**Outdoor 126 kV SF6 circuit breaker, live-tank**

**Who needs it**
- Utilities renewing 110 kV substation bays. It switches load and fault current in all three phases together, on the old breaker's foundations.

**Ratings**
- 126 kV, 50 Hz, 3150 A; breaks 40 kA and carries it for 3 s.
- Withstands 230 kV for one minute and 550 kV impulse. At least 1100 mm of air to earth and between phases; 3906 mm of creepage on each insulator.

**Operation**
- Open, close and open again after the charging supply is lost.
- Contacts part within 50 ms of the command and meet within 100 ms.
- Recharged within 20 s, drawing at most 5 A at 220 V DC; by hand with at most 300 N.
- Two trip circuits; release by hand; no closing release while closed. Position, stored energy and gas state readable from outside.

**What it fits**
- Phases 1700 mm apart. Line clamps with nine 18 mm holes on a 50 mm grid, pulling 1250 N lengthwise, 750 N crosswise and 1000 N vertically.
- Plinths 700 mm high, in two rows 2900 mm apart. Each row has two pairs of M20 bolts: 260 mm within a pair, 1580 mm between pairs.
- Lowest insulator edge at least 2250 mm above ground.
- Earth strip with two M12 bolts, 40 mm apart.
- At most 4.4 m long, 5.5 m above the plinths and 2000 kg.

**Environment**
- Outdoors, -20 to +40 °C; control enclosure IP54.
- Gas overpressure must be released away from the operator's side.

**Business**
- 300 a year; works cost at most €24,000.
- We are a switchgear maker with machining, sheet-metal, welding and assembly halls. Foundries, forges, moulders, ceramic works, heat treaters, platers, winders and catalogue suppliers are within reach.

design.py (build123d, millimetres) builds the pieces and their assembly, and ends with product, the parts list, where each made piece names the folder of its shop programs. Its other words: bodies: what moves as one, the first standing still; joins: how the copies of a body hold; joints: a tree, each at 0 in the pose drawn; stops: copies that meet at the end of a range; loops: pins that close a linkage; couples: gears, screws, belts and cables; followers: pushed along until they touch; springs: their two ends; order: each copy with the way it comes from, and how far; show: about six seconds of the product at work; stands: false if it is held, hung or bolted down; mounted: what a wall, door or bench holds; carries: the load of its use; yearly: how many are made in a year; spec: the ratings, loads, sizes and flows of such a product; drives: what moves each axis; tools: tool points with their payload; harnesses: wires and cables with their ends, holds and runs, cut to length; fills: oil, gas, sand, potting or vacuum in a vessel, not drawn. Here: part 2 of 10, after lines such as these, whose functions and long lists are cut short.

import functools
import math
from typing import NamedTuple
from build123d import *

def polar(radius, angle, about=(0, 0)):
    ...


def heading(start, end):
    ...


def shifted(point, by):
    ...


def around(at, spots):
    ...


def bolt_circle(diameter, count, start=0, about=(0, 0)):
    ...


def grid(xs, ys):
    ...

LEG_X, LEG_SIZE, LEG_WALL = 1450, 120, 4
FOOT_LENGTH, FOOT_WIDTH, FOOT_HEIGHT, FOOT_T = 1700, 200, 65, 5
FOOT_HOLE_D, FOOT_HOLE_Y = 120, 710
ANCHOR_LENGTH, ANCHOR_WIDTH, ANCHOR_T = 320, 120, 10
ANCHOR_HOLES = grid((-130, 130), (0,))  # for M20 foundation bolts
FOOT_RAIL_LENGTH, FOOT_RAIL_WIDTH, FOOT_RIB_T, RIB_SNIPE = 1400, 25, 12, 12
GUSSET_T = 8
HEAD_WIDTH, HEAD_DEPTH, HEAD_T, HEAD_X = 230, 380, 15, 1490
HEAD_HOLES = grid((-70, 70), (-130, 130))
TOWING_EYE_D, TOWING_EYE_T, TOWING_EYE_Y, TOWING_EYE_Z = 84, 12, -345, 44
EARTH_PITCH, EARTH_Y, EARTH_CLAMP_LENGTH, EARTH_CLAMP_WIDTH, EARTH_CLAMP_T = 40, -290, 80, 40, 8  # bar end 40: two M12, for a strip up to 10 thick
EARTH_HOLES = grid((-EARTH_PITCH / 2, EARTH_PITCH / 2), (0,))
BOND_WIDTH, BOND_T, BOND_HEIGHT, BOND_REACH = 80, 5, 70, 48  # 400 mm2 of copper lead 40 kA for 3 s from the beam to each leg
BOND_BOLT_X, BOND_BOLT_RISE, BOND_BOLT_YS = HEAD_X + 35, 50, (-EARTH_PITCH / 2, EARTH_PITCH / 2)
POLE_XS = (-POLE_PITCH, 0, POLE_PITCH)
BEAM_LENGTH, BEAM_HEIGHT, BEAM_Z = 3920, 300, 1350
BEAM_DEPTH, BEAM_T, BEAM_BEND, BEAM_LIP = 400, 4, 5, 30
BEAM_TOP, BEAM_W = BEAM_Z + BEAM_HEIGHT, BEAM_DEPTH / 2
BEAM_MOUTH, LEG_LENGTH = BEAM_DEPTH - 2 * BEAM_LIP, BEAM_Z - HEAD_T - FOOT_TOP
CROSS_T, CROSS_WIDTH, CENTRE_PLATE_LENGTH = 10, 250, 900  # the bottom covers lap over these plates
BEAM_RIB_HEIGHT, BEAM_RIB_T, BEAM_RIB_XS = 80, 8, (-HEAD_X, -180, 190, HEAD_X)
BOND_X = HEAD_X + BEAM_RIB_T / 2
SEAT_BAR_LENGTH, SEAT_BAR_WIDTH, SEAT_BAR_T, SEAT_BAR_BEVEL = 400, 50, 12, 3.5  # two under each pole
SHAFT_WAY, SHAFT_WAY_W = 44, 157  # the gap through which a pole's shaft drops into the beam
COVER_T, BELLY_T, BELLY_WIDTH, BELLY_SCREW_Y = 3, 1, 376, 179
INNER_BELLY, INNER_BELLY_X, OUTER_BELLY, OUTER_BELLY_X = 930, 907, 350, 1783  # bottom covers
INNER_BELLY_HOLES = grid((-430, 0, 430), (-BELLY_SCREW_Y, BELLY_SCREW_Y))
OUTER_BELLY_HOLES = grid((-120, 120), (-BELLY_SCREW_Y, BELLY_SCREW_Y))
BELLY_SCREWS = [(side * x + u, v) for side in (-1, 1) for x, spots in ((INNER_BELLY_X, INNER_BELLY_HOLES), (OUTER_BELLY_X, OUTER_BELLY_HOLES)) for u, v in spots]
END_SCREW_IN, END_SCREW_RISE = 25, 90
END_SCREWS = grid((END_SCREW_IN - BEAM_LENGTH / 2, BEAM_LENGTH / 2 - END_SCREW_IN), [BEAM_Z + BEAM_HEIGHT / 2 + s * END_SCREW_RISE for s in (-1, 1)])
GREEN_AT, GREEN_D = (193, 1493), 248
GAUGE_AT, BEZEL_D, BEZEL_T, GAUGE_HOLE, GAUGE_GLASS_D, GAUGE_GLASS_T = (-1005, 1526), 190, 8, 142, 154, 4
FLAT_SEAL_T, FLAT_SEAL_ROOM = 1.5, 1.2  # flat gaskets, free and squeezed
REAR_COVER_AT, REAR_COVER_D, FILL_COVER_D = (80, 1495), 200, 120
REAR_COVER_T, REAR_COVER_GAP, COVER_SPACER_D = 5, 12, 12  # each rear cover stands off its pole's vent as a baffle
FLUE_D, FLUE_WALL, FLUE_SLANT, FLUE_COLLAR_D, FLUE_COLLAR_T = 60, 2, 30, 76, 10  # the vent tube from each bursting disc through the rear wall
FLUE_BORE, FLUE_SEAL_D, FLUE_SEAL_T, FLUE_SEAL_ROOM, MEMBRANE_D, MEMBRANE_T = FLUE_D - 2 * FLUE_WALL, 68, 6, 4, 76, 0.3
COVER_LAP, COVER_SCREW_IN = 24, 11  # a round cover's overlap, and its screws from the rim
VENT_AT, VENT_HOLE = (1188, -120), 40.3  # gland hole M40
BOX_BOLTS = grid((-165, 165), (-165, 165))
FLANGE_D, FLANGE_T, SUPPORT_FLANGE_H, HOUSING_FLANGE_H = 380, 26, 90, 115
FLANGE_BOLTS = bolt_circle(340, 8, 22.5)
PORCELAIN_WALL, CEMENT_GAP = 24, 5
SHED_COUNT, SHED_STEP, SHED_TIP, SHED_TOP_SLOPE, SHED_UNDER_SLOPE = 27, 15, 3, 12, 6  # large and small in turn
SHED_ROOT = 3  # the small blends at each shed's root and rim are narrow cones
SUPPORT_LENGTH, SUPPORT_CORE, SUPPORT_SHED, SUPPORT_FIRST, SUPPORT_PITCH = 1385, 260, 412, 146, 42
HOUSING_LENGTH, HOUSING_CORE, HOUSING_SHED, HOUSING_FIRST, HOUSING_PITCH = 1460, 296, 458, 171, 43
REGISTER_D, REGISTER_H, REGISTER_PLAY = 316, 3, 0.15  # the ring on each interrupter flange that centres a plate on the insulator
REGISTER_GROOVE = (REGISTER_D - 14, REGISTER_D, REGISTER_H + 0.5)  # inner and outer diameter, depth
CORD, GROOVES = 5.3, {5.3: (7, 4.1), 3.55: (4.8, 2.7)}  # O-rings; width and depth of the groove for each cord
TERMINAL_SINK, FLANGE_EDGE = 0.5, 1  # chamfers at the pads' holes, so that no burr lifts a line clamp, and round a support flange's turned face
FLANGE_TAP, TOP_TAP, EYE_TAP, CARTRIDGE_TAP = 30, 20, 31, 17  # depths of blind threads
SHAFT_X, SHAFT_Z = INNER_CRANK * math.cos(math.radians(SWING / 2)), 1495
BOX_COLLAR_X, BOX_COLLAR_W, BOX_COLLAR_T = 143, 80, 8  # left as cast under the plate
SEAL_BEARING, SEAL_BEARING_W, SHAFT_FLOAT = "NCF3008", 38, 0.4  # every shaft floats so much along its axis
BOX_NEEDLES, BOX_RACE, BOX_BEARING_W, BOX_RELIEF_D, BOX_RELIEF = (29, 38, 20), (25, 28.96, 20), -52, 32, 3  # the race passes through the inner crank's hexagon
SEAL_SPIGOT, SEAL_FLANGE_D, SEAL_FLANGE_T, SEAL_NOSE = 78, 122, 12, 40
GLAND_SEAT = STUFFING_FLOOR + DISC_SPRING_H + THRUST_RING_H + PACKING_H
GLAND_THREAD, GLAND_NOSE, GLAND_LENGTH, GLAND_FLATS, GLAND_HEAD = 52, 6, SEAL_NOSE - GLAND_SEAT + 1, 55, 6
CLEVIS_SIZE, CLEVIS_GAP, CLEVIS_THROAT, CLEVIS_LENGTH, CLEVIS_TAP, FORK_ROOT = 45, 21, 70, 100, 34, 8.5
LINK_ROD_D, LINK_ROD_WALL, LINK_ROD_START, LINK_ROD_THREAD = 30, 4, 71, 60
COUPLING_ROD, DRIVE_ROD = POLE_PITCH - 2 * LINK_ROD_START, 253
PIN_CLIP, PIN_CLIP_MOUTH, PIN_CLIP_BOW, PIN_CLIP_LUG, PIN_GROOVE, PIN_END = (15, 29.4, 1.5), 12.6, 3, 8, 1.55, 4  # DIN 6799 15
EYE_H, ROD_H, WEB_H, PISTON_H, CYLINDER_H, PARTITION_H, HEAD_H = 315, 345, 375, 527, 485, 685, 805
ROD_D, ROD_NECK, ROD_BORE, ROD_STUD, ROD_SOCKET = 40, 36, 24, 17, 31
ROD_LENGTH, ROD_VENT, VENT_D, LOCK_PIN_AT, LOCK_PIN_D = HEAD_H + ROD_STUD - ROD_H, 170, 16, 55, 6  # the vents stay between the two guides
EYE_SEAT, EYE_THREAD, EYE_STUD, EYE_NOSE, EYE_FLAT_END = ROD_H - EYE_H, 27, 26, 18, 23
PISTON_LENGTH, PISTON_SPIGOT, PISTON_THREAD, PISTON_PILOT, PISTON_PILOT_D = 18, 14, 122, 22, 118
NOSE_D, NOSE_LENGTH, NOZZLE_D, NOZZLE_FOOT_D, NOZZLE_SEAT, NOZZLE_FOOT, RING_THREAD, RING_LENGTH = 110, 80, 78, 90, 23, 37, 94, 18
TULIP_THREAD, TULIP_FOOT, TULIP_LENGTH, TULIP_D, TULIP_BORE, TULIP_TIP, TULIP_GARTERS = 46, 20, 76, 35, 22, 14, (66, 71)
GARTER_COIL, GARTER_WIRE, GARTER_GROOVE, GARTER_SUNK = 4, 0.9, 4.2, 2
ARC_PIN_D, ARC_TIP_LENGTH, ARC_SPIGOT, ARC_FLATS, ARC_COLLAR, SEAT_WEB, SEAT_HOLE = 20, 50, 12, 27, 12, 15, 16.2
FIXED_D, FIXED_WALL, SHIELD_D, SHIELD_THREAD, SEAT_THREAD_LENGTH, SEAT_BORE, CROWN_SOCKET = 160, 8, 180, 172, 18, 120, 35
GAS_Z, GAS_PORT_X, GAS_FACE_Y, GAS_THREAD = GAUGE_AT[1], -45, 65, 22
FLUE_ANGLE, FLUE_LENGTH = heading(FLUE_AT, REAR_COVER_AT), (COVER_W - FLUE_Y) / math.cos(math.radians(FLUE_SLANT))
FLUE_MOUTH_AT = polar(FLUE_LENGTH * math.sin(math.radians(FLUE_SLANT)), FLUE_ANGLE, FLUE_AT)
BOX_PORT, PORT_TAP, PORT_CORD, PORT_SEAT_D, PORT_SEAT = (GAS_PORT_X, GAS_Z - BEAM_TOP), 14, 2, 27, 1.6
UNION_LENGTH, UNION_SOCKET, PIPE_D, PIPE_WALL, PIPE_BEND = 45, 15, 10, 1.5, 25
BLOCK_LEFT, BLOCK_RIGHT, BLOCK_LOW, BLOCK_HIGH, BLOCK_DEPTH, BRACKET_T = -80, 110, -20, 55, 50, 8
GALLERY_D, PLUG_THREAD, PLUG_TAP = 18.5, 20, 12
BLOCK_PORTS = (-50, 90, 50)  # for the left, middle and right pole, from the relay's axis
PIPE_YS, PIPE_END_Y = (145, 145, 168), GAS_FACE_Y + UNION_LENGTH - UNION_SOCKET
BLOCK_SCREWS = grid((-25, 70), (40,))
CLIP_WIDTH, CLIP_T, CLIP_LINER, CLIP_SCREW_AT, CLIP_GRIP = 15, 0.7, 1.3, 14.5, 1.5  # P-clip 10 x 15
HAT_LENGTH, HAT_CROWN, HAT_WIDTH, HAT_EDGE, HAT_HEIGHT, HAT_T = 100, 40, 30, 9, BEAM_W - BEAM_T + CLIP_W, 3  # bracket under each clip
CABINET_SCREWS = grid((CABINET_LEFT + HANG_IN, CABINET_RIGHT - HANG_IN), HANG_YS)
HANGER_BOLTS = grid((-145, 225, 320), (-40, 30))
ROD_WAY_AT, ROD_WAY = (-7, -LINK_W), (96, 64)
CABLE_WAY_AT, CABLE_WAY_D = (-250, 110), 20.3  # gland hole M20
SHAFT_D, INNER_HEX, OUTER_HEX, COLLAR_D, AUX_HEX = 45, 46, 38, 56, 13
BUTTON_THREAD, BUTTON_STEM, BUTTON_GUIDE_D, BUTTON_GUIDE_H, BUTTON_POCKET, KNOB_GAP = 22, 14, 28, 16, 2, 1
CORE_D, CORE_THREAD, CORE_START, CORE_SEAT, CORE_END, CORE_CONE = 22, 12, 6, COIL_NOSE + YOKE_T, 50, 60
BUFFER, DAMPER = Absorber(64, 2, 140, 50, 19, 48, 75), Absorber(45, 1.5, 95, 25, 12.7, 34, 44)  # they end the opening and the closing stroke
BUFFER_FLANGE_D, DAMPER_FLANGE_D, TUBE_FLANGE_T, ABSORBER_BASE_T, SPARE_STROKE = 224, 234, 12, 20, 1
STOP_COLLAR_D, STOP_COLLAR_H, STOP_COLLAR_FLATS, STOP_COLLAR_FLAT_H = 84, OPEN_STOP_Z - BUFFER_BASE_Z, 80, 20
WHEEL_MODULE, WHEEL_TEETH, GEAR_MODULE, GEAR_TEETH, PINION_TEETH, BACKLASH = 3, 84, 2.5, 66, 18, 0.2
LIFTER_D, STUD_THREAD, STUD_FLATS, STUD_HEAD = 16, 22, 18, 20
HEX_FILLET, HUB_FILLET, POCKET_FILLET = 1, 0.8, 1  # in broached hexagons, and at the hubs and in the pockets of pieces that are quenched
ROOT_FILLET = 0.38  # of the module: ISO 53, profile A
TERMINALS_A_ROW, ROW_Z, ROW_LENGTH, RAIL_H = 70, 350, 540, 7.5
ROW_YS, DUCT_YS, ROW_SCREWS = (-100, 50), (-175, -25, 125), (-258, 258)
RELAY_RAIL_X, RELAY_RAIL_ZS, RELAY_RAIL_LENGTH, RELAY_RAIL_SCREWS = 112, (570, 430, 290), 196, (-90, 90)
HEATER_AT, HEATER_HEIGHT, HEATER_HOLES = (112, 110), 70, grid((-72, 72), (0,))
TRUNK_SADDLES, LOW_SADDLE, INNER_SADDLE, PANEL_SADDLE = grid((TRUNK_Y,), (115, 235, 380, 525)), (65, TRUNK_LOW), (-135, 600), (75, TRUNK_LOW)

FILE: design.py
FRONT_SADDLES, REAR_SADDLES = grid((-150, 10, 150), (1318,)), grid((-85, 130), (860,))  # on the drive's side plates
FLOOR_SADDLES = grid((100, 290), (195,))
CLINCH_HOLE = 6.4  # for self-clinching nuts M5
CHASSIS_SIDE_NUTS = grid(ROW_YS + DUCT_YS, [ROW_Z + z for z in ROW_SCREWS]) + [*TRUNK_SADDLES, LOW_SADDLE]
CHASSIS_REAR_NUTS = grid([RELAY_RAIL_X + x for x in RELAY_RAIL_SCREWS], RELAY_RAIL_ZS) + around(HEATER_AT, HEATER_HOLES)

# ---- Standard parts
HEX_HEADS = {4: (7, 2.8), 5: (8, 3.5), 6: (10, 4), 8: (13, 5.3), 10: (16, 6.4), 12: (18, 7.5), 16: (24, 10)}  # ISO 4017: across flats, height
NUT_HEIGHTS = {4: 3.2, 5: 4.7, 6: 5.2, 8: 6.8, 10: 8.4, 12: 10.8, 16: 14.8}  # ISO 4032
SHOULDER_D, SHOULDER_LENGTH, SHOULDER_THREAD = 10, 8, 8  # ISO 7379
CAP_HEADS = {3: (5.5, 2.5), 4: (7, 3), 5: (8.5, 4), 6: (10, 5), 8: (13, 6), 10: (16, 8)}  # ISO 4762: diameter, key
BUTTON_HEADS = {5: (9.5, 2.75, 3), 6: (10.5, 3.3, 4)}  # ISO 7380: diameter, height, key
WASHERS = {6: (6.4, 12, 1.6), 12: (13, 24, 2.5), 16: (17, 30, 3)}  # ISO 7089
CONICAL_WASHERS = {6: (6.4, 14, 1.5), 10: (10.5, 23, 2.5), 12: (13, 29, 3), 16: (17, 39, 4)}  # DIN 6796, pressed flat
PITCHES = {3: 0.5, 4: 0.7, 5: 0.8, 6: 1, 8: 1.25, 10: 1.5, 12: 1.75, 16: 2}  # ISO 261, coarse
CLEARANCE = {4: 4.5, 5: 5.5, 6: 6.6, 8: 9, 10: 11, 12: 13.5, 16: 17.5}  # ISO 273, medium
END_WASHERS = {6: (6.4, 18, 1.6), 8: (8.4, 30, 1.5), 10: (10.5, 40, 2.5), 12: (13, 50, 3)}  # wide washers on shaft and pin ends
LAY_WASHER = (10.5, 30, 2.5)  # ISO 7093
INTERLOCK_WASHER = (10.2, 20, 1.5)  # thrust washer
BEARINGS = {"NJ206": (30, 62, 16), "NJ209": (45, 85, 19), "NCF3008": (40, 68, 21)}
BEARING_ROLLERS = {"NJ206": (8, 13), "NJ209": (10, 15), "NCF3008": (7, 22)}  # diameter and count
WASHER_T = WASHERS[16][2]
PLAY, PRESS = 0.06, 0.04  # off a shaft that runs or slips in; on a shaft that is pressed in
SEAT_GRIP, HEX_GRIP = 0.02, 0.02  # off the seat of a roller bearing (N7); on a hexagon that carries a spring's torque
JOURNAL_GRIP = 0.015  # on the journal of a roller bearing (m5)
EDGE_BREAK = 0.25  # on cut edges that a hand meets; sheet that is too large to tumble is dressed at the bench
SHAFT_JOURNAL = SHAFT_D + JOURNAL_GRIP
POLE_JOURNALS = [sizes[0] + JOURNAL_GRIP for sizes in (BOX_RACE, BEARINGS[SEAL_BEARING])]
SEAL_LAND_W = SEAL_BEARING_W + BEARINGS[SEAL_BEARING][2]

UP = (Align.CENTER, Align.CENTER, Align.MIN)
MIDDLE = ((0, 0),)
X, Y, Z = [1, 0, 0], [0, 1, 0], [0, 0, 1]
LEFT, FRONT, DOWN = [-1, 0, 0], [0, -1, 0], [0, 0, -1]


class Thread(NamedTuple):
    """A thread on a piece's z axis, from its tip or mouth to its end; one that ends at a shoulder has a relief."""

    male: bool
    d: float
    pitch: float
    start: float
    end: float
    relief: bool = True
    left: bool = False


class Fingers(NamedTuple):
    """A ring of contact fingers; the saw's centre runs at a reach from the axis, from the level of their tips to that of root."""

    count: int
    slit: float
    saw: float
    reach: float
    tip: float
    root: float


class RailDevice(NamedTuple):
    """A device for the DIN rail: its depths count from the rail's face, and it has so many wire clamps above and below."""

    width: float
    height: float
    depth: float
    nose: float
    shoulder: float
    ways: int

    def mouths(self, side):
        return [((k + 0.5) * self.width / self.ways - self.width / 2, side * self.height / 2, RAIL_H + 0.55 * self.shoulder) for k in range(self.ways)]


RAIL_TERMINAL, END_STOP, BREAKER = RailDevice(62, 47.7, 42, 33.4, 31.5, 10), RailDevice(9, 45, 20, 30, 14, 0), RailDevice(35.6, 85, 68, 45, 44, 2)
RAIL_RELAY, CONTACTOR, THERMOSTAT = RailDevice(36, 85, 60, 45, 44, 4), RailDevice(45, 58, 73, 34.8, 51.1, 4), RailDevice(36, 60, 40, 45, 34, 2)
RESISTOR, TIMER = RailDevice(17.5, 60, 58, 45, 44, 1), RailDevice(17.5, 70, 58, 45, 44, 3)
BLOCKS_A_ROW = TERMINALS_A_ROW // RAIL_TERMINAL.ways
CROWN_FINGERS, TULIP_FINGERS = Fingers(24, 1.5, 50, 74, 0, 76), Fingers(6, 1, 32, 24, TULIP_LENGTH, 46)

# ---- The threads by which turned pieces screw into each other
THREADS = {
    "Seal housing": [Thread(False, GLAND_THREAD, 1.5, SEAL_NOSE, GLAND_SEAT + GLAND_NOSE / 2)],
    "Seal gland": [Thread(True, GLAND_THREAD, 1.5, GLAND_NOSE, GLAND_LENGTH)],
    "Lower support": [Thread(False, PISTON_THREAD, 1.5, PISTON_H, PISTON_H - PISTON_SPIGOT - 1)],
    "Piston": [Thread(True, PISTON_THREAD, 1.5, -PISTON_SPIGOT, 0)],
    "Rod eye": [Thread(True, EYE_THREAD, 2, EYE_SEAT + EYE_STUD, EYE_SEAT)],
    "Actuating rod": [Thread(False, EYE_THREAD, 2, 0, ROD_SOCKET), Thread(True, ROD_NECK, 2, ROD_LENGTH, ROD_LENGTH - ROD_STUD - 3, False)],
    "Moving contact": [Thread(False, RING_THREAD, 2, NOSE_LENGTH, NOZZLE_SEAT + NOZZLE_FOOT - 4)],
    "Nozzle ring": [Thread(True, RING_THREAD, 2, 0, RING_LENGTH, False)],
    "Arcing tulip": [Thread(False, ROD_NECK, 2, 0, TULIP_FOOT), Thread(True, TULIP_THREAD, 1.5, 0, TULIP_FOOT, False)],
    "Auxiliary nozzle": [Thread(False, TULIP_THREAD, 1.5, 0, TULIP_FOOT + 4)],
    "Contact seat": [Thread(True, SHIELD_THREAD, 2, 0, SEAT_THREAD_LENGTH)],
    "Contact shield": [Thread(False, SHIELD_THREAD, 2, SEAT_THREAD_LENGTH, -4)],
    "Buffer base": [Thread(False, BUFFER.thread, BUFFER.pitch, ABSORBER_BASE_T, 0)],
    "Damper base": [Thread(False, DAMPER.thread, DAMPER.pitch, ABSORBER_BASE_T, 0)],
    "Stop collar": [Thread(False, BUFFER.thread, BUFFER.pitch, 0, STOP_COLLAR_H, False)],
    **dict.fromkeys(("Pawl lifter", "Overtravel stop", "Latch spring post"), [Thread(True, 12, 1.75, -STUD_THREAD, 0)]),
    "Arcing pin": [Thread(True, 16, 2, SEAT_WEB + 22, SEAT_WEB - 2, False)],
    "Coil core": [Thread(True, CORE_THREAD, 1.75, CORE_START, CORE_SEAT)],
    "Button guide": [Thread(True, BUTTON_THREAD, 1.5, -BUTTON_STEM, 0)],
    **{name: [Thread(True, LINK_ROD_D, 2, 0, LINK_ROD_THREAD, False), Thread(True, LINK_ROD_D, 2, length, length - LINK_ROD_THREAD, False, left=True)]
       for name, length in (("Coupling rod", COUPLING_ROD), ("Drive rod", DRIVE_ROD))},
}


# ======== Sketches and features


def outline(*corners, on=Plane.XY):
    """A closed sketch through corners (x, y), or (x, y, radius) where one is rounded."""
    spots, turns = [Vector(c[0], c[1]) for c in corners], []
    for k, corner in enumerate(corners):
        here = spots[k]
        if len(corner) == 2:
            turns.append([here])
            continue
        back, ahead = (spots[k - 1] - here).normalized(), (spots[(k + 1) % len(spots)] - here).normalized()
        half, radius = math.acos(back.dot(ahead)) / 2, corner[2]
        reach = radius / math.tan(half)
        turns.append([here + back * reach, here + (back + ahead).normalized() * (radius / math.sin(half) - radius), here + ahead * reach])
    return joined(turns, on)


def joined(turns, on=Plane.XY):
    """A closed sketch of points and three-point arcs, with straight lines between them."""
    with BuildSketch(on) as sketch:
        with BuildLine():
            for k, turn in enumerate(turns):
                if (Vector(turns[k - 1][-1]) - Vector(turn[0])).length > 1e-6:
                    Line(turns[k - 1][-1], turn[0])
                if len(turn) == 3:
                    ThreePointArc(*turn)
        make_face()
    return sketch.sketch


def half_section(*corners):
    """The outline (radius, z) of a piece that is round about z."""
    return outline(*corners, on=Plane.XZ)


def folded(path, thickness, radius, on=Plane.XY):
    """The section of a sheet that is folded square along path, with its thickness to the left."""
    lefts = [polar(thickness, heading(a, b) + 90) for a, b in zip(path, path[1:])]
    near, far = [path[0]], [shifted(path[0], lefts[0])]
    for corner, before, after in zip(path[1:], lefts, lefts[1:]):
        to_left = before[0] * after[1] > before[1] * after[0]
        near.append((*corner, radius + thickness * to_left))
        far.append((*shifted(shifted(corner, before), after), radius + thickness * (not to_left)))
    return outline(*near, path[-1], shifted(path[-1], lefts[-1]), *far[::-1], on=on)


def pane(width, height, corner=0, at=(0, 0), on=Plane.XY):
    with BuildSketch(on) as sketch:
        with Locations(at):
            RectangleRounded(width, height, corner) if corner else Rectangle(width, height)
    return sketch.sketch


def long_hole(length, width, at=(0, 0), on=Plane.XY):
    with BuildSketch(on) as sketch:
        with Locations(at):
            SlotOverall(length, width)
    return sketch.sketch


def arm(hub, length, eye, angle=0):
    """A lever's outline, from a hub of one radius at the origin to an eye of another."""
    lean, end = math.degrees(math.acos((hub - eye) / length)), polar(length, angle)
    return joined([[polar(eye, angle + a, end) for a in (-lean, 0, lean)], [polar(hub, angle + a) for a in (lean, 180, -lean)]])


def hexagon(flats, z=0):
    with BuildSketch(Plane.XY.offset(z)) as sketch:
        RegularPolygon(flats / 2, 6, major_radius=False)
    return sketch.sketch


def broached(flats, start, end):
    """A hexagon hole with rounded corners."""
    corners = [(*corner, HEX_FILLET) for corner in bolt_circle(flats / math.cos(math.pi / 6), 6)]
    extrude(outline(*corners, on=Plane.XY.offset(start)), end - start, mode=Mode.SUBTRACT)


def spur_teeth(module, teeth):
    """A 20 degree involute wheel with a tooth on +x."""
    pitch = module * teeth / 2
    base, root, tip = pitch * math.cos(math.radians(20)), pitch - 1.25 * module, pitch + module

    def involute(radius):
        pressure = math.acos(min(base / radius, 1))
        return math.tan(pressure) - pressure

    def flank(radius, side, centre):
        return polar(radius, centre + side * math.degrees((math.pi * module - BACKLASH) / (4 * pitch) + involute(pitch) - involute(radius)))

    turns, radii = [], (max(base, root), pitch, tip)
    for k in range(teeth):
        centre = 360 * k / teeth
        turns += [[flank(root, -1, centre)], [flank(r, -1, centre) for r in radii], [flank(r, 1, centre) for r in radii[::-1]], [flank(root, 1, centre)]]
    with BuildSketch() as wheel:
        add(joined(turns))
        fillet([corner for corner in wheel.vertices() if math.isclose(math.hypot(corner.X, corner.Y), root)], ROOT_FILLET * module)
    return wheel.sketch


def boss(diameter, start, end, at=MIDDLE, on=Plane.XY, mode=Mode.ADD):
    """Rounds on the piece that is being built, from start to end along the normal of a plane."""
    with Locations(*[on.location * Pos(x, y, min(start, end)) for x, y in at]):
        Cylinder(diameter / 2, abs(end - start), align=UP, mode=mode)


def bore(diameter, start, end, at=MIDDLE, on=Plane.XY):
    boss(diameter, start, end, at, on, Mode.SUBTRACT)


def block(width, depth, start, end, at=MIDDLE, on=Plane.XY, mode=Mode.ADD):
    with Locations(*[on.location * Pos(x, y, min(start, end)) for x, y in at]):
        Box(width, depth, abs(end - start), align=UP, mode=mode)


def notch(width, depth, start, end, at=MIDDLE, on=Plane.XY):
    block(width, depth, start, end, at, on, Mode.SUBTRACT)


def core_hole(size, pitch=None):
    return math.ceil(round(10 * (size - (pitch or PITCHES[size])), 3)) / 10


def tapped(size, face, end, at=MIDDLE, on=Plane.XY, pitch=None, pointed=False):
    """Blind threads from a face to their end; the core holes go three pitches further, and may show the drill's point."""
    core, way = core_hole(size, pitch), math.copysign(1, end - face)
    bottom = end + way * 3 * (pitch or PITCHES[size])
    bore(size, face, end, at, on)
    bore(core, face, bottom, at, on)
    if pointed:
        with Locations(*[on.location * Location((x, y, bottom), (90 - 90 * way, 0, 0)) for x, y in at]):
            Cone(core / 2, 0, core / 2 * math.tan(math.radians(20)), align=UP, mode=Mode.SUBTRACT)


def groove(inside, outside, start, end, at=(0, 0), on=Plane.XY):
    with Locations(on.location * Pos(*at, min(start, end))):
        add(make_ring(inside, outside, abs(end - start)), mode=Mode.SUBTRACT)


def ring_groove(ring_bore, cord=CORD):
    """Inner and outer diameter and depth of an O-ring's groove in a face."""
    width, depth = GROOVES[cord]
    return ring_bore + cord - width, ring_bore + cord + width, depth


def ring_grooves(bores, face, way, cord=CORD, at=(0, 0), on=Plane.XY):
    """O-ring grooves in the face at that height, sunk up (1) or down (-1)."""
    for ring_bore in bores:
        inside, outside, depth = ring_groove(ring_bore, cord)
        groove(inside, outside, face, face + way * depth, at, on)


def lead_in(diameter, face, length, step):
    """A cone at a shaft's end (step under 0) or at a bore's mouth; length runs along z from the face into the piece."""
    r = diameter / 2
    revolve(half_section((r + step, face), (r, face + length), (r, face)), Axis.Z, mode=Mode.SUBTRACT)


def rims(part, axis=Axis.Z, ends=(0, -1)):
    """The outlines of a piece's first (0) and last (-1) faces along an axis."""
    levels = part.faces().filter_by(axis).group_by(axis)
    return [edge for end in ends for face in levels[end] for edge in face.outer_wire().edges()]


def deburred(blank, ends=(0, -1)):
    """A sheet piece with its lower (0) and upper (-1) rim broken."""
    with BuildPart() as piece:
        add(blank)
        chamfer(rims(piece, ends=ends), EDGE_BREAK)
    return piece.part


def thread_ends(piece):
    """The chamfer and the DIN 76 relief of each thread of a turned piece."""
    for male, d, pitch, start, end, relief, _ in THREADS[piece]:
        way, step = math.copysign(1, end - start), -0.7 * pitch if male else 0.25
        lead_in(d, start, way * abs(step), step)
        if relief:
            groove(*sorted((d, d + 2 * step)), end - way * 2 * pitch, end)


def grinding_relief(diameter, shoulder, way):
    """An undercut like DIN 509 E, on the side (1 or -1) of a shoulder where the ground round lies."""
    r = diameter / 2
    revolve(half_section((r, shoulder), (r - 0.5, shoulder, 0.5), (r - 0.5, shoulder + 1.2 * way), (r, shoulder + 2.5 * way)), Axis.Z, mode=Mode.SUBTRACT)


def fork_gap(tip, throat):
    """The milled gap of a fork that opens toward -z, seen along x."""
    half = CLEVIS_GAP / 2
    return [(half, tip), (half, throat, FORK_ROOT), (-half, throat, FORK_ROOT), (-half, tip)]


def seen_from(origin, points):
    return [(x - origin[0], y - origin[1]) for x, y in points]


# ======== Standard parts


@functools.cache
def make_ring(inside, outside, length):
    """A washer, bush or spacer; also the room that a coil spring takes."""
    with BuildPart() as ring:
        boss(outside, 0, length)
        bore(inside, 0, length)
    return ring.part


def hex_head(flats, height):
    with BuildPart() as head:
        boss(flats * 1.16, 0, height)
        chamfer(head.edges().filter_by(GeomType.CIRCLE), min(flats * 0.06, height / 4))
        extrude(hexagon(flats), height, mode=Mode.INTERSECT)
    return head.part


@functools.cache
def make_bolt(size, length):
    with BuildPart() as bolt:
        add(hex_head(*HEX_HEADS[size]))
        boss(size, -length, 0)
    return bolt.part


@functools.cache
def make_nut(size, flats=None, height=None):
    with BuildPart() as nut:
        add(hex_head(flats or HEX_HEADS[size][0], height or NUT_HEIGHTS[size]))
        Hole(size / 2)
    return nut.part


@functools.cache
def make_cap_screw(size, length):
    head, key = CAP_HEADS[size]
    with BuildPart() as screw:
        boss(head, 0, size)
        boss(size, -length, 0)
        extrude(hexagon(key, size), -0.55 * size, mode=Mode.SUBTRACT)
    return screw.part


def make_washer_screw(size, length):
    """A cap screw with a captive conical washer, which bears on z = 0; the length counts from the head."""
    _, washer, thickness = CONICAL_WASHERS[size]
    with BuildPart() as screw:
        boss(washer, 0, thickness)
        with Locations((0, 0, thickness)):
            add(make_cap_screw(size, length))
    return screw.part


@functools.cache
def make_button_screw(size, length):
    head, height, key = BUTTON_HEADS[size]
    with BuildPart() as screw:
        revolve(half_section((0, 0), (head / 2, 0), (head / 2, 0.2 * height), (0.38 * head, 0.7 * height), (0.24 * head, height), (0, height)), Axis.Z)
        boss(size, -length, 0)
        extrude(hexagon(key, height), -0.6 * height, mode=Mode.SUBTRACT)
    return screw.part


def make_set_screw(size, length):
    with BuildPart() as screw:
        boss(size, -length, 0)
        extrude(hexagon(size / 2), -min(size, length) / 2, mode=Mode.SUBTRACT)
    return screw.part


def make_shoulder_screw():
    """ISO 7379, shoulder 10 x 8, M8; the shoulder stands on z = 0."""
    with BuildPart() as screw:
        boss(SHOULDER_THREAD, -8, 0)
        boss(SHOULDER_D - PLAY, 0, SHOULDER_LENGTH)
        boss(16, SHOULDER_LENGTH, SHOULDER_LENGTH + 7)
        extrude(hexagon(5, SHOULDER_LENGTH + 7), -4, mode=Mode.SUBTRACT)
    return screw.part


def make_dowel(diameter, length):
    with BuildPart() as dowel:
        boss(diameter, 0, length)
        chamfer(dowel.edges().filter_by(GeomType.CIRCLE), 0.5)
    return dowel.part


def make_spring_pin(diameter, length, wall, taper):
    """ISO 8752, as it sits in its hole."""
    with BuildPart() as pin:
        boss(diameter, -length, 0)
        chamfer(pin.edges().filter_by(GeomType.CIRCLE), taper, wall / 2)
        Hole(diameter / 2 - wall)
        notch(0.12 * diameter, diameter, -length, 0, [(0, -diameter / 2)])
    return pin.part


@functools.cache
def make_o_ring(inside, cord):
    with BuildPart() as ring:
        Torus((inside + cord) / 2, cord / 2)
    return ring.part


def make_roller_race(number):
    """The inner ring of a roller bearing, with its rollers and cage; the rings' ribs are left off"""
    (inside, outside, width), (roller, count) = BEARINGS[number], BEARING_ROLLERS[number]
    mean = (inside + outside) / 2
    with BuildPart() as race:
        add(make_ring(inside, mean - 0.8 * roller, width))
        boss(roller, width / 6, width - width / 6, bolt_circle(mean, count))
        with Locations((0, 0, 1)):
            add(make_ring(mean - 2, mean + 2, width - 2))
    return race.part


def make_roller_ring(number):
    inside, outside, width = BEARINGS[number]
    return make_ring((inside + outside) / 2 + BEARING_ROLLERS[number][0] + 0.1, outside, width)


def make_circlip(inside, outside, thickness):
    with BuildPart() as clip:
        add(make_ring(inside, outside, thickness))
        notch(outside / 2, inside / 8, 0, thickness, [(outside / 2, 0)])
    return clip.part


def make_pin_clip():
    """A slim bow with three lugs that spring into the groove."""
    inside, outside, thickness = PIN_CLIP
    with BuildPart() as clip:
        add(make_ring(outside - 2 * PIN_CLIP_BOW, outside, thickness))
        boss(PIN_CLIP_LUG, 0, thickness, [polar(inside / 2 + PIN_CLIP_BOW, angle) for angle in (65, 180, -65)])
        bore(inside, 0, thickness)
        notch(outside, PIN_CLIP_MOUTH, 0, thickness, [(outside / 2, 0)])
    return clip.part


def make_spacer_post(size, flats, length, stud, tap):
    """A hexagon spacer, male and female."""
    with BuildPart() as post:
        extrude(hexagon(flats), length)
        boss(size, -stud, 0)
        bore(size, length - tap, length)
    return post.part


def make_split_ring(inside, outside, width):
    """A guide ring that is sprung into its groove."""
    with BuildPart() as ring:
        add(make_ring(inside, outside, width))
        notch(outside / 2, 2, 0, width, [(outside / 2, 0)])
    return ring.part


def make_garter_spring(diameter, wire=None):
    """A close-wound coil whose ends are hooked together, in its groove round fingers of that diameter; with no wire given it is solid"""
    with BuildPart() as spring:
        with BuildSketch(Plane.XZ):
            with Locations(((diameter + GARTER_COIL) / 2 - GARTER_SUNK - 0.2, 0)):
                Circle(GARTER_COIL / 2)
                if wire:
                    Circle(GARTER_COIL / 2 - wire, mode=Mode.SUBTRACT)
        revolve(axis=Axis.Z, revolution_arc=358)
    return spring.part


def make_eye_bolt():
    """DIN 580 M16."""
    with BuildPart() as eye:
        boss(16, -27, 0)
        revolve(half_section((0, 0), (17.5, 0), (17.5, 6), (12, 13), (0, 13)), Axis.Z)
        with Locations(Location((0, 0, 32), (90, 0, 0))):
            Torus(24.5, 7)
    return eye.part


# ======== Legs and beam: laser-cut, folded and welded, then hot-dip galvanised and painted


def foot_blank():
    half = FOOT_WIDTH / 2
    with BuildPart() as foot:
        extrude(folded([(half, -FOOT_HEIGHT), (half, 0), (-half, 0), (-half, -FOOT_HEIGHT)], FOOT_T, FOOT_T, Plane.XZ), FOOT_LENGTH / 2, both=True)
        bore(FOOT_HOLE_D, -FOOT_T, 0, grid((0,), (-FOOT_HOLE_Y, FOOT_HOLE_Y)))
        bore(CLEARANCE[12], -FOOT_T, 0, [(x, EARTH_Y) for x, _ in EARTH_HOLES])
        bore(40, -FOOT_T, 0)  # drains the leg in the zinc bath
    return foot.part


def make_foot():
    with BuildPart() as foot:
        add(foot_blank())
        hand_holes = foot.edges().filter_by(GeomType.CIRCLE).group_by(SortBy.RADIUS)[-1]
        chamfer([*rims(foot, Axis.Y), *foot.edges().filter_by(Axis.Y).group_by(Axis.Z)[0], *hand_holes], EDGE_BREAK)
    return foot.part


def make_foot_rail():
    """Sawn flat bar; it sets the channel's flange on the foundation, and stiffens it against the pull of the lines."""
    with BuildPart() as rail:
        block(FOOT_RAIL_LENGTH, FOOT_RAIL_WIDTH, 0, ANCHOR_T)
    return rail.part


def make_foot_rib():
    """Stands in the channel under a wall of the leg; its cut corners clear the bends and let the zinc run."""
    half, top = FOOT_WIDTH / 2 - FOOT_T, FOOT_HEIGHT - FOOT_T
    with BuildPart() as rib:
        extrude(outline((-half, 0), (half, 0), (half, top - RIB_SNIPE), (half - RIB_SNIPE, top), (RIB_SNIPE - half, top), (-half, top - RIB_SNIPE)), FOOT_RIB_T)
    return rib.part


def anchor_plate_blank():
    with BuildPart() as plate:
        extrude(pane(ANCHOR_LENGTH, ANCHOR_WIDTH, 10), ANCHOR_T)
        bore(22, 0, ANCHOR_T, ANCHOR_HOLES)
    return plate.part


def make_anchor_plate():
    return deburred(anchor_plate_blank())


def make_leg():
    """Sawn square tube."""
    inside = LEG_SIZE - 2 * LEG_WALL
    with BuildPart() as leg:
        extrude(pane(LEG_SIZE, LEG_SIZE, 2 * LEG_WALL), LEG_LENGTH)
        extrude(pane(inside, inside, LEG_WALL), LEG_LENGTH, mode=Mode.SUBTRACT)
    return leg.part


def gusset(reach, height):
    with BuildPart() as plate:
        extrude(outline((0, 0), (reach, 0), (reach, 10), (8, height), (0, height)), GUSSET_T)
    return plate.part


def make_long_gusset():
    return gusset(70, 160)


def make_short_gusset():
    return gusset(28, 70)


def head_plate_blank():
    with BuildPart() as plate:
        extrude(pane(HEAD_WIDTH, HEAD_DEPTH, 10), HEAD_T)
        bore(18, 0, HEAD_T, HEAD_HOLES)
        bore(80, 0, HEAD_T, [(LEG_X - HEAD_X, 0)])  # vents the leg in the zinc bath
        bore(12, 0, HEAD_T, grid((BOND_BOLT_X - HEAD_X,), BOND_BOLT_YS))
    return plate.part


def make_head_plate():
    return deburred(head_plate_blank())


def make_towing_eye():
    centre = [(TOWING_EYE_D / 2 + 6, 0)]
    with BuildPart() as eye:
        boss(TOWING_EYE_D, 0, TOWING_EYE_T, centre)
        block(30, 40, 0, TOWING_EYE_T, [(15, 0)])
        bore(44, 0, TOWING_EYE_T, centre)
    return eye.part


def make_earth_clamp():
    """Sawn from copper bar, drilled and tinned; the station's earth strip is bolted between two of them."""
    with BuildPart() as clamp:
        block(EARTH_CLAMP_LENGTH, EARTH_CLAMP_WIDTH, 0, EARTH_CLAMP_T)
        bore(CLEARANCE[12], 0, EARTH_CLAMP_T, EARTH_HOLES)
    return clamp.part


def make_bonding_angle():
    """Folded copper, tinned; it bridges the painted joint from a rib of the beam to a leg's head plate, on faces that are left bare zinc."""
    with BuildPart() as angle:
        extrude(folded([(0, BOND_HEIGHT), (0, 0), (BOND_REACH, 0)], BOND_T, BOND_T, Plane.XZ), BOND_WIDTH / 2, both=True)
        bore(CLEARANCE[12], 0, BOND_T, grid((BOND_BOLT_X - BOND_X,), BOND_BOLT_YS))
        bore(CLEARANCE[12], 0, BOND_T, grid(BOND_BOLT_YS, (BOND_BOLT_RISE,)), Plane.YZ)
    return angle.part


def cover_screws(diameter, about=(0, 0)):
    return bolt_circle(diameter - 2 * COVER_SCREW_IN, 4, 45, about)


FRONT_COVER_SCREWS = cover_screws(GREEN_D, GREEN_AT) + cover_screws(BEZEL_D, GAUGE_AT)
REAR_COVERS = around(REAR_COVER_AT, grid(POLE_XS, (0,)))
VENT_SCREWS, FILL_COVER_SCREWS = [spot for at in REAR_COVERS for spot in cover_screws(REAR_COVER_D, at)], cover_screws(FILL_COVER_D, GAUGE_AT)
REAR_COVER_SCREWS = VENT_SCREWS + FILL_COVER_SCREWS


def beam_blank():
    """A lipped channel, open below; the screw holes are drilled and tapped after folding. Slings pass through the pole openings."""
    lip, wall, top = BEAM_MOUTH / 2, Plane.XZ.shift_origin((0, 0, -BEAM_Z)), Plane.XY.offset(BEAM_HEIGHT)
    shaft_way = [(SHAFT_WAY / 2, -SHAFT_WAY_W), (42, -124), (42, -100)]
    way_in = [(-BOX_COLLAR_X - 5, -100, 20), *[(SHAFT_X + side * x, y, 8) for side in (-1, 1) for x, y in shaft_way[::side]], (175, -100, 8), (175, 116, 20), (-BOX_COLLAR_X - 5, 116, 20)]
    with BuildPart() as beam:
        extrude(folded([(lip, 0), (BEAM_W, 0), (BEAM_W, BEAM_HEIGHT), (-BEAM_W, BEAM_HEIGHT), (-BEAM_W, 0), (-lip, 0)], BEAM_T, BEAM_BEND, Plane.YZ), BEAM_LENGTH / 2, both=True)
        for pole in POLE_XS:  # each crank box drops through the top with its shaft
            extrude(outline(*[(pole + x, y, r) for x, y, r in way_in], on=top), -BEAM_T, mode=Mode.SUBTRACT)
            bore(18, -BEAM_T, 0, [(pole + x, y) for x, y in BOX_BOLTS], top)
        bore(VENT_HOLE, -BEAM_T, 0, [VENT_AT], top)
        bore(GREEN_D - 2 * COVER_LAP, 0, BEAM_W, [GREEN_AT], wall)
        bore(GAUGE_HOLE, 0, BEAM_W, [GAUGE_AT], wall)
        bore(6, 0, BEAM_W, FRONT_COVER_SCREWS, wall)
        bore(REAR_COVER_D - 2 * COVER_LAP, -BEAM_W, 0, REAR_COVERS, wall)
        bore(FILL_COVER_D - 2 * COVER_LAP, -BEAM_W, 0, [GAUGE_AT], wall)
        bore(6, -BEAM_W, 0, REAR_COVER_SCREWS, wall)
        bore(6.6, -BEAM_W, BEAM_W, END_SCREWS, wall)
        bore(6, 0, BEAM_T, BELLY_SCREWS)
    return beam.part


def make_beam():
    with BuildPart() as beam:
        add(beam_blank())
        lips = beam.edges().filter_by(Axis.X).filter_by(lambda edge: math.isclose(abs(edge.center().Y), BEAM_MOUTH / 2))
        hand_holes = beam.edges().filter_by(GeomType.CIRCLE).filter_by(lambda edge: edge.radius >= FILL_COVER_D / 2 - COVER_LAP)
        chamfer([*rims(beam, Axis.X), *lips, *hand_holes], EDGE_BREAK)
    return beam.part


def make_cross_plate():
    with BuildPart() as plate:
        block(CROSS_WIDTH, BEAM_MOUTH, 0, CROSS_T)
        bore(18, 0, CROSS_T, HEAD_HOLES)
        bore(140, 0, CROSS_T)
    return plate.part

def make_centre_plate():
    """Carries the drive and the cabinet."""
    with BuildPart() as plate:
        block(CENTRE_PLATE_LENGTH, BEAM_MOUTH, 0, CROSS_T)
        extrude(pane(ROD_WAY[0], ROD_WAY[1] + 20, 8, shifted(ROD_WAY_AT, (0, -10))), CROSS_T, mode=Mode.SUBTRACT)
        bore(18, 0, CROSS_T, HANGER_BOLTS)
        bore(8, 0, CROSS_T, CABINET_SCREWS)
        bore(36, 0, CROSS_T, [CABLE_WAY_AT])
    return plate.part


def make_beam_rib():
    """Stands on a plate from wall to wall, and leads its load past the lips."""
    half, top = BEAM_W - BEAM_T, BEAM_RIB_HEIGHT
    with BuildPart() as rib:
        extrude(outline((RIB_SNIPE - half, 0), (half - RIB_SNIPE, 0), (half, RIB_SNIPE), (half, top), (-half, top), (-half, RIB_SNIPE)), BEAM_RIB_T)
        bore(CLEARANCE[12], 0, BEAM_RIB_T, grid(BOND_BOLT_YS, (BOND_BOLT_RISE - CROSS_T,)))
    return rib.part


def make_seat_bar():
    """Welded into the beam's upper corner, whose bend its bevel clears; a pole is bolted to two, and they lead its load into the walls."""
    back, edge = BEAM_T - BEAM_W, BEAM_T - BEAM_W + SEAT_BAR_WIDTH
    with BuildPart() as bar:
        block(SEAT_BAR_LENGTH, SEAT_BAR_WIDTH, 0, SEAT_BAR_T, [(0, (back + edge) / 2)])
        chamfer(bar.edges().filter_by(Axis.X).group_by(Axis.Z)[-1].sort_by(Axis.Y)[0], SEAT_BAR_BEVEL)
        extrude(pane(SHAFT_WAY, 2 * (SHAFT_WAY_W + edge), 4, (SHAFT_X, edge)), SEAT_BAR_T, mode=Mode.SUBTRACT)
        bore(16, 0, SEAT_BAR_T, BOX_BOLTS[::2])
    return bar.part


def end_cover_blank():
    half, height = BEAM_W - BEAM_T, BEAM_HEIGHT - 2 * BEAM_T - 1
    with BuildPart() as cover:
        extrude(folded([(half, -40), (half, 0), (-half, 0), (-half, -40)], COVER_T, COVER_T, Plane.XZ), height / 2 - 6, both=True)
        block(2 * half - 16, height, -COVER_T, 0)
        bore(6, -half, half, grid((-END_SCREW_RISE, END_SCREW_RISE), (-END_SCREW_IN,)), Plane.YZ)
    return cover.part


def make_end_cover():
    with BuildPart() as cover:
        add(end_cover_blank())
        chamfer(rims(cover, Axis.Y), EDGE_BREAK)
    return cover.part


def bottom_cover(length, screws):
    with BuildPart() as cover:
        extrude(pane(length, BELLY_WIDTH, 4), BELLY_T)
        bore(6.6, 0, BELLY_T, screws)
    return cover.part


def make_inner_bottom_cover():
    return deburred(bottom_cover(INNER_BELLY, INNER_BELLY_HOLES))


def make_outer_bottom_cover():
    return deburred(bottom_cover(OUTER_BELLY, OUTER_BELLY_HOLES))


def round_cover(diameter, thickness=COVER_T):
    with BuildPart() as cover:
        boss(diameter, 0, thickness)
        bore(CLEARANCE[6], 0, thickness, cover_screws(diameter))
    return cover.part


def cover_gasket(diameter):
    """Cut from EPDM sheet"""
    with BuildPart() as gasket:
        add(round_cover(diameter, FLAT_SEAL_T))
        Hole(diameter / 2 - COVER_LAP)
    return gasket.part


def make_green_cover():
    return round_cover(GREEN_D)


def make_rear_cover():
    """It keeps the weather off the vent behind it, and spreads a burst along the beam's rear wall."""
    return round_cover(REAR_COVER_D, REAR_COVER_T)


def make_vent_flange():
    """Closes the beam's rear opening round the vent tube"""
    with BuildPart() as flange:
        add(round_cover(REAR_COVER_D))
        bore(FLUE_BORE, 0, COVER_T, seen_from(REAR_COVER_AT, [FLUE_MOUTH_AT]))
    return flange.part


def make_vent_tube():
    """Sawn with two like mitres, and welded between collar and flange"""
    with BuildPart() as tube:
        boss(FLUE_D, -FLUE_D, FLUE_LENGTH + FLUE_D)
        Hole(FLUE_BORE / 2)
        for z, keep in ((0, Keep.TOP), (FLUE_LENGTH, Keep.BOTTOM)):
            split(bisect_by=Plane(Location((0, 0, z), (0, FLUE_SLANT, 0))), keep=keep)
    return tube.part


def make_vent_collar():
    """Slips over the bursting disc's outlet and squeezes the foam ring there"""
    return make_ring(FLUE_BORE, FLUE_COLLAR_D, FLUE_COLLAR_T)


def make_vent_membrane():
    """Keeps rain and insects out of the vent tube; a burst blows it off"""
    with BuildPart() as membrane:
        boss(MEMBRANE_D, 0, MEMBRANE_T)
    return membrane.part


def make_filling_cover():
    return round_cover(FILL_COVER_D)


def make_green_cover_gasket():
    return cover_gasket(GREEN_D)


def make_rear_cover_gasket():
    return cover_gasket(REAR_COVER_D)


def make_filling_cover_gasket():
    return cover_gasket(FILL_COVER_D)


def make_gauge_bezel():
    """Turned and drilled; it holds the window against the beam."""
    with BuildPart() as bezel:
        boss(BEZEL_D, 0, BEZEL_T)
        bore(GAUGE_HOLE, 0, BEZEL_T)
        chamfer(bezel.edges().group_by(Axis.Z)[-1], 2)
        bore(GAUGE_GLASS_D + 3, 0, GAUGE_GLASS_T + FLAT_SEAL_ROOM)
        bore(6.6, 0, BEZEL_T, cover_screws(BEZEL_D))
    return bezel.part


def make_breather():
    with BuildPart() as vent:
        revolve(half_section((15, -14), (20, -14), (20, 0), (29, 0), (29, 6), (24, 6), (24, 9), (31, 9), (31, 31, 6), (0, 31), (0, 26), (15, 26)), Axis.Z)
    return vent.part


# ======== Gas system


def make_gas_bracket():
    with BuildPart() as bracket:
        extrude(outline((-45, 25, 5), (90, 25, 5), (90, BEAM_TOP - BEAM_T - GAS_Z), (-45, BEAM_TOP - BEAM_T - GAS_Z)), BRACKET_T)
        bore(8, 0, BRACKET_T, BLOCK_SCREWS)
    return bracket.part


def make_gas_block():
    """Milled; one gallery, drilled from both ends, joins the three pipes, the filling valve and the density relay."""
    gallery = [(0, BLOCK_DEPTH / 2)]
    with BuildPart() as body:
        extrude(outline((BLOCK_LEFT, BLOCK_LOW), (BLOCK_RIGHT, BLOCK_LOW), (BLOCK_RIGHT, BLOCK_HIGH), (BLOCK_LEFT, BLOCK_HIGH)), BLOCK_DEPTH)
        for face, way, ports in ((0, 1, grid((0, *BLOCK_PORTS), (0,))), (BLOCK_DEPTH, -1, MIDDLE)):
            tapped(GAS_THREAD, face, face + way * PORT_TAP, ports, pitch=1.5)
            bore(PORT_SEAT_D, face, face + way * PORT_SEAT, ports)
        bore(GALLERY_D, BLOCK_LEFT, BLOCK_RIGHT, gallery, Plane.YZ)
        for face, way in ((BLOCK_LEFT, 1), (BLOCK_RIGHT, -1)):
            tapped(PLUG_THREAD, face, face + way * PLUG_TAP, gallery, Plane.YZ, pitch=1.5)
        bore(CLEARANCE[8], 0, BLOCK_DEPTH, BLOCK_SCREWS)
    return body.part


def make_gas_union():
    """A screw-in coupling with its union nut, for 10 mm pipe."""
    with BuildPart() as union:
        boss(GAS_THREAD, -12, UNION_LENGTH - 5)
        add(hex_head(30, 14))
        with Locations((0, 0, UNION_LENGTH - 20)):
            add(hex_head(27, 20))
        bore(PIPE_D - 2 * PIPE_WALL, -12, UNION_LENGTH)
        bore(PIPE_D, UNION_LENGTH - UNION_SOCKET, UNION_LENGTH)
    return union.part


def make_filling_valve():
    with BuildPart() as valve:
        boss(GAS_THREAD, -12, 70)
        add(hex_head(30, 18))
        boss(34, 65, 95)
        chamfer(valve.edges().group_by(Axis.Z)[-1], 3)
        bore(8, -12, 60)
    return valve.part


def pipe_run(pole):
    """How far a pole's pipe runs along the beam, and how far it stands back."""
    return GAUGE_AT[0] + BLOCK_PORTS[pole] - POLE_XS[pole] - GAS_PORT_X, PIPE_YS[pole] - PIPE_END_Y


def gas_pipe(pole):
    """Bent copper tube, from a pole's coupling at the origin to the gas block."""
    span, out = pipe_run(pole)
    with BuildPart() as pipe:
        with BuildLine():
            FilletPolyline((0, 0), (0, out), (span, out), (span, 0), radius=PIPE_BEND)
        with BuildSketch(Plane.XZ):
            Circle(PIPE_D / 2)
            Circle(PIPE_D / 2 - PIPE_WALL, mode=Mode.SUBTRACT)
        sweep()
    return pipe.part


def make_left_gas_pipe():
    return gas_pipe(0)


def make_middle_gas_pipe():
    return gas_pipe(1)


def make_right_gas_pipe():
    return gas_pipe(2)


def make_clip_bracket():
    """A folded hat, welded by its feet inside the beam's rear wall."""
    end, side, crown = HAT_LENGTH / 2, HAT_CROWN / 2, HAT_HEIGHT - HAT_T
    with BuildPart() as bracket:
        extrude(folded([(-end, 0), (-side, 0), (-side, crown), (side, crown), (side, 0), (end, 0)], HAT_T, HAT_T, Plane.XZ.offset(-HAT_EDGE)), HAT_WIDTH)
        bore(6, crown, HAT_HEIGHT)
    return bracket.part


def make_pipe_clip():
    """A P-clip's steel band; its screw is at the origin, and the pipe runs along y."""
    r = PIPE_D / 2 + CLIP_LINER + CLIP_T
    pipe = [(-CLIP_SCREW_AT, r)]
    with BuildPart() as band:
        boss(2 * r, -CLIP_WIDTH / 2, CLIP_WIDTH / 2, pipe, Plane.XZ)
        extrude(outline((-CLIP_SCREW_AT, -CLIP_WIDTH / 2), (7.5, -CLIP_WIDTH / 2, 6), (7.5, CLIP_WIDTH / 2, 6), (-CLIP_SCREW_AT, CLIP_WIDTH / 2)), CLIP_GRIP)
        bore(2 * (r - CLIP_T), -CLIP_WIDTH, CLIP_WIDTH, pipe, Plane.XZ)
        notch(2 * CLIP_SCREW_AT, CLIP_WIDTH, CLIP_T, CLIP_GRIP - CLIP_T)
        bore(6.4, 0, CLIP_GRIP)
    return band.part


def make_pipe_clip_liner():
    pipe = [(-CLIP_SCREW_AT, PIPE_D / 2 + CLIP_LINER + CLIP_T)]
    with BuildPart() as liner:
        boss(PIPE_D + 2 * CLIP_LINER, -CLIP_WIDTH / 2 - 1, CLIP_WIDTH / 2 + 1, pipe, Plane.XZ)
        bore(PIPE_D - 0.4, -CLIP_WIDTH, CLIP_WIDTH, pipe, Plane.XZ)
        notch(0.5, 2 * CLIP_WIDTH, 0, PIPE_D / 2, [(-CLIP_SCREW_AT, 0)])
    return liner.part


DIAL_REACH = 202  # from the gas block to the dial
RELAY_GLAND_AT, RELAY_GLAND_DROP = (40, DIAL_REACH - 57), 40


def make_density_relay():
    """Case, dial and stem with its check valve."""
    with BuildPart() as relay:
        boss(GAS_THREAD, -12, DIAL_REACH - 80)
        add(hex_head(30, 45))
        boss(56, DIAL_REACH - 85, DIAL_REACH)
        boss(112, DIAL_REACH - 29, DIAL_REACH)
        block(44, 44, DIAL_REACH - 80, DIAL_REACH - 34, [(RELAY_GLAND_AT[0], 0)])  # terminal box
        boss(20, 0, RELAY_GLAND_DROP, [RELAY_GLAND_AT], Plane.XZ)
        bore(6, -12, 60)
    return relay.part


def make_density_relay_rim():
    with BuildPart() as rim:
        revolve(half_section((56, -12), (70, -12), (70, 12, 4), (56, 12)), Axis.Z)
    return rim.part


def make_density_relay_scale():
    """The scale's band and ticks, and the pointer."""
    with BuildPart() as marks:
        extrude(joined([[polar(30, a) for a in (-45, 90, 225)], [polar(21, a) for a in (225, 90, -45)]]), 0.5)
        with PolarLocations(33, 11, -40, 286):
            Box(10, 1.5, 0.5, align=UP)
        extrude(arm(5, 40, 0.8, 52), 2)
    return marks.part


# ======== Pole housings


def porcelain(length, core, shed, first, pitch):
    """Turned, glazed and fired, with ground ends; first is the height of the lowest shed's rim."""
    top, under = math.tan(math.radians(SHED_TOP_SLOPE)), math.tan(math.radians(SHED_UNDER_SLOPE))
    root, corners = core / 2 + SHED_ROOT, [(core / 2 - PORCELAIN_WALL, 0), (core / 2, 0)]
    for k in range(SHED_COUNT):
        r, z = shed / 2 - SHED_TIP - SHED_STEP * (k % 2), first + k * pitch
        low, high = z - SHED_TIP + (r - root) * under, z + SHED_TIP + (r - root) * top
        rim = [polar(SHED_TIP, angle, (r, z)) for angle in range(-90, 91, 45)]
        corners += [(core / 2, low - SHED_ROOT), (root, low), *rim, (root, high), (core / 2, high + SHED_ROOT)]
    with BuildPart() as body:
        revolve(half_section(*corners, (core / 2, length), (core / 2 - PORCELAIN_WALL, length)), Axis.Z)
    return body.part


def make_support_porcelain():
    return porcelain(SUPPORT_LENGTH, SUPPORT_CORE, SUPPORT_SHED, SUPPORT_FIRST, SUPPORT_PITCH)


def make_interrupter_porcelain():
    return porcelain(HOUSING_LENGTH, HOUSING_CORE, HOUSING_SHED, HOUSING_FIRST, HOUSING_PITCH)


def cement_bore(core, height):
    """A flange's bore from its mouth down, with two grooves that key the cement."""
    r, corners = core / 2 + CEMENT_GAP, []
    for z in (height - 25, height - 50):
        corners += [(r, z), (r + 2, z - 2), (r + 2, z - 10), (r, z - 12)]
    return [(r, height), *corners, (r, 0)]


def cement(core, height):
    with BuildPart() as ring:
        revolve(half_section(*cement_bore(core, height), (core / 2, 0), (core / 2, height)), Axis.Z)
    return ring.part


def make_support_cement():
    return cement(SUPPORT_CORE, SUPPORT_FLANGE_H)


def make_interrupter_cement():
    return cement(HOUSING_CORE, HOUSING_FLANGE_H)


def support_flange_form():
    """The outside as cast, with eight ribs."""
    rim, height = FLANGE_D / 2, SUPPORT_FLANGE_H
    with BuildPart() as form:
        revolve(half_section((0, 0), (rim, 0), (rim - 1, FLANGE_T, 3), (149, FLANGE_T, 5), (145, height, 3), (0, height)).rotate(Axis.Z, 22.5), Axis.Z)
        rib = loft([pane(42, 13, at=(162, 0), on=Plane.XY.offset(FLANGE_T - 1)), pane(3, 9, at=(143.5, 0), on=Plane.XY.offset(height - 10))], mode=Mode.PRIVATE)
        with PolarLocations(0, len(FLANGE_BOLTS)):
            add(rib)
        fillet(form.edges(Select.NEW), 3)
    return form.part


def make_support_flange():
    """Face and bore are turned, then it is drilled and spot-faced."""
    with BuildPart() as flange:
        add(support_flange_form())
        revolve(half_section(*cement_bore(SUPPORT_CORE, SUPPORT_FLANGE_H), (0, 0), (0, SUPPORT_FLANGE_H)), Axis.Z, mode=Mode.SUBTRACT)
        lead_in(FLANGE_D, 0, FLANGE_EDGE, -FLANGE_EDGE)
        bore(CLEARANCE[16], 0, FLANGE_T, FLANGE_BOLTS)
    return flange.part


def interrupter_flange_form():
    """The outside as cast, with eight bosses."""
    with BuildPart() as form:
        revolve(half_section((0, 0), (186, 0), (179, HOUSING_FLANGE_H, 10), (0, HOUSING_FLANGE_H)), Axis.Z)
        lug = revolve(half_section((0, 0), (24, 0), (21, 62, 12), (0, 62)), Axis.Z, mode=Mode.PRIVATE)
        with Locations(*[Pos(*spot) * Rot(0, 0, heading(spot, (0, 0))) for spot in FLANGE_BOLTS]):
            add(lug)
        fillet(form.edges(Select.NEW).filter_by_position(Axis.Z, 1, HOUSING_FLANGE_H), 4)
    return form.part


def make_interrupter_flange():
    """Face, register and bore are turned, then the bosses are tapped. A jig holds both flanges' registers in line while their cement sets."""
    with BuildPart() as flange:
        add(interrupter_flange_form())
        boss(REGISTER_D - REGISTER_PLAY, -REGISTER_H, 0)
        lead_in(REGISTER_D - REGISTER_PLAY, -REGISTER_H, 1, -1)
        bore(HOUSING_CORE + 2 * CEMENT_GAP, -REGISTER_H, 0)
        revolve(half_section(*cement_bore(HOUSING_CORE, HOUSING_FLANGE_H), (0, 0), (0, HOUSING_FLANGE_H)), Axis.Z, mode=Mode.SUBTRACT)
        tapped(16, 0, FLANGE_TAP, FLANGE_BOLTS)
    return flange.part


def register_groove(face, way):
    inside, outside, depth = REGISTER_GROOVE
    groove(inside, outside, face, face + way * depth)
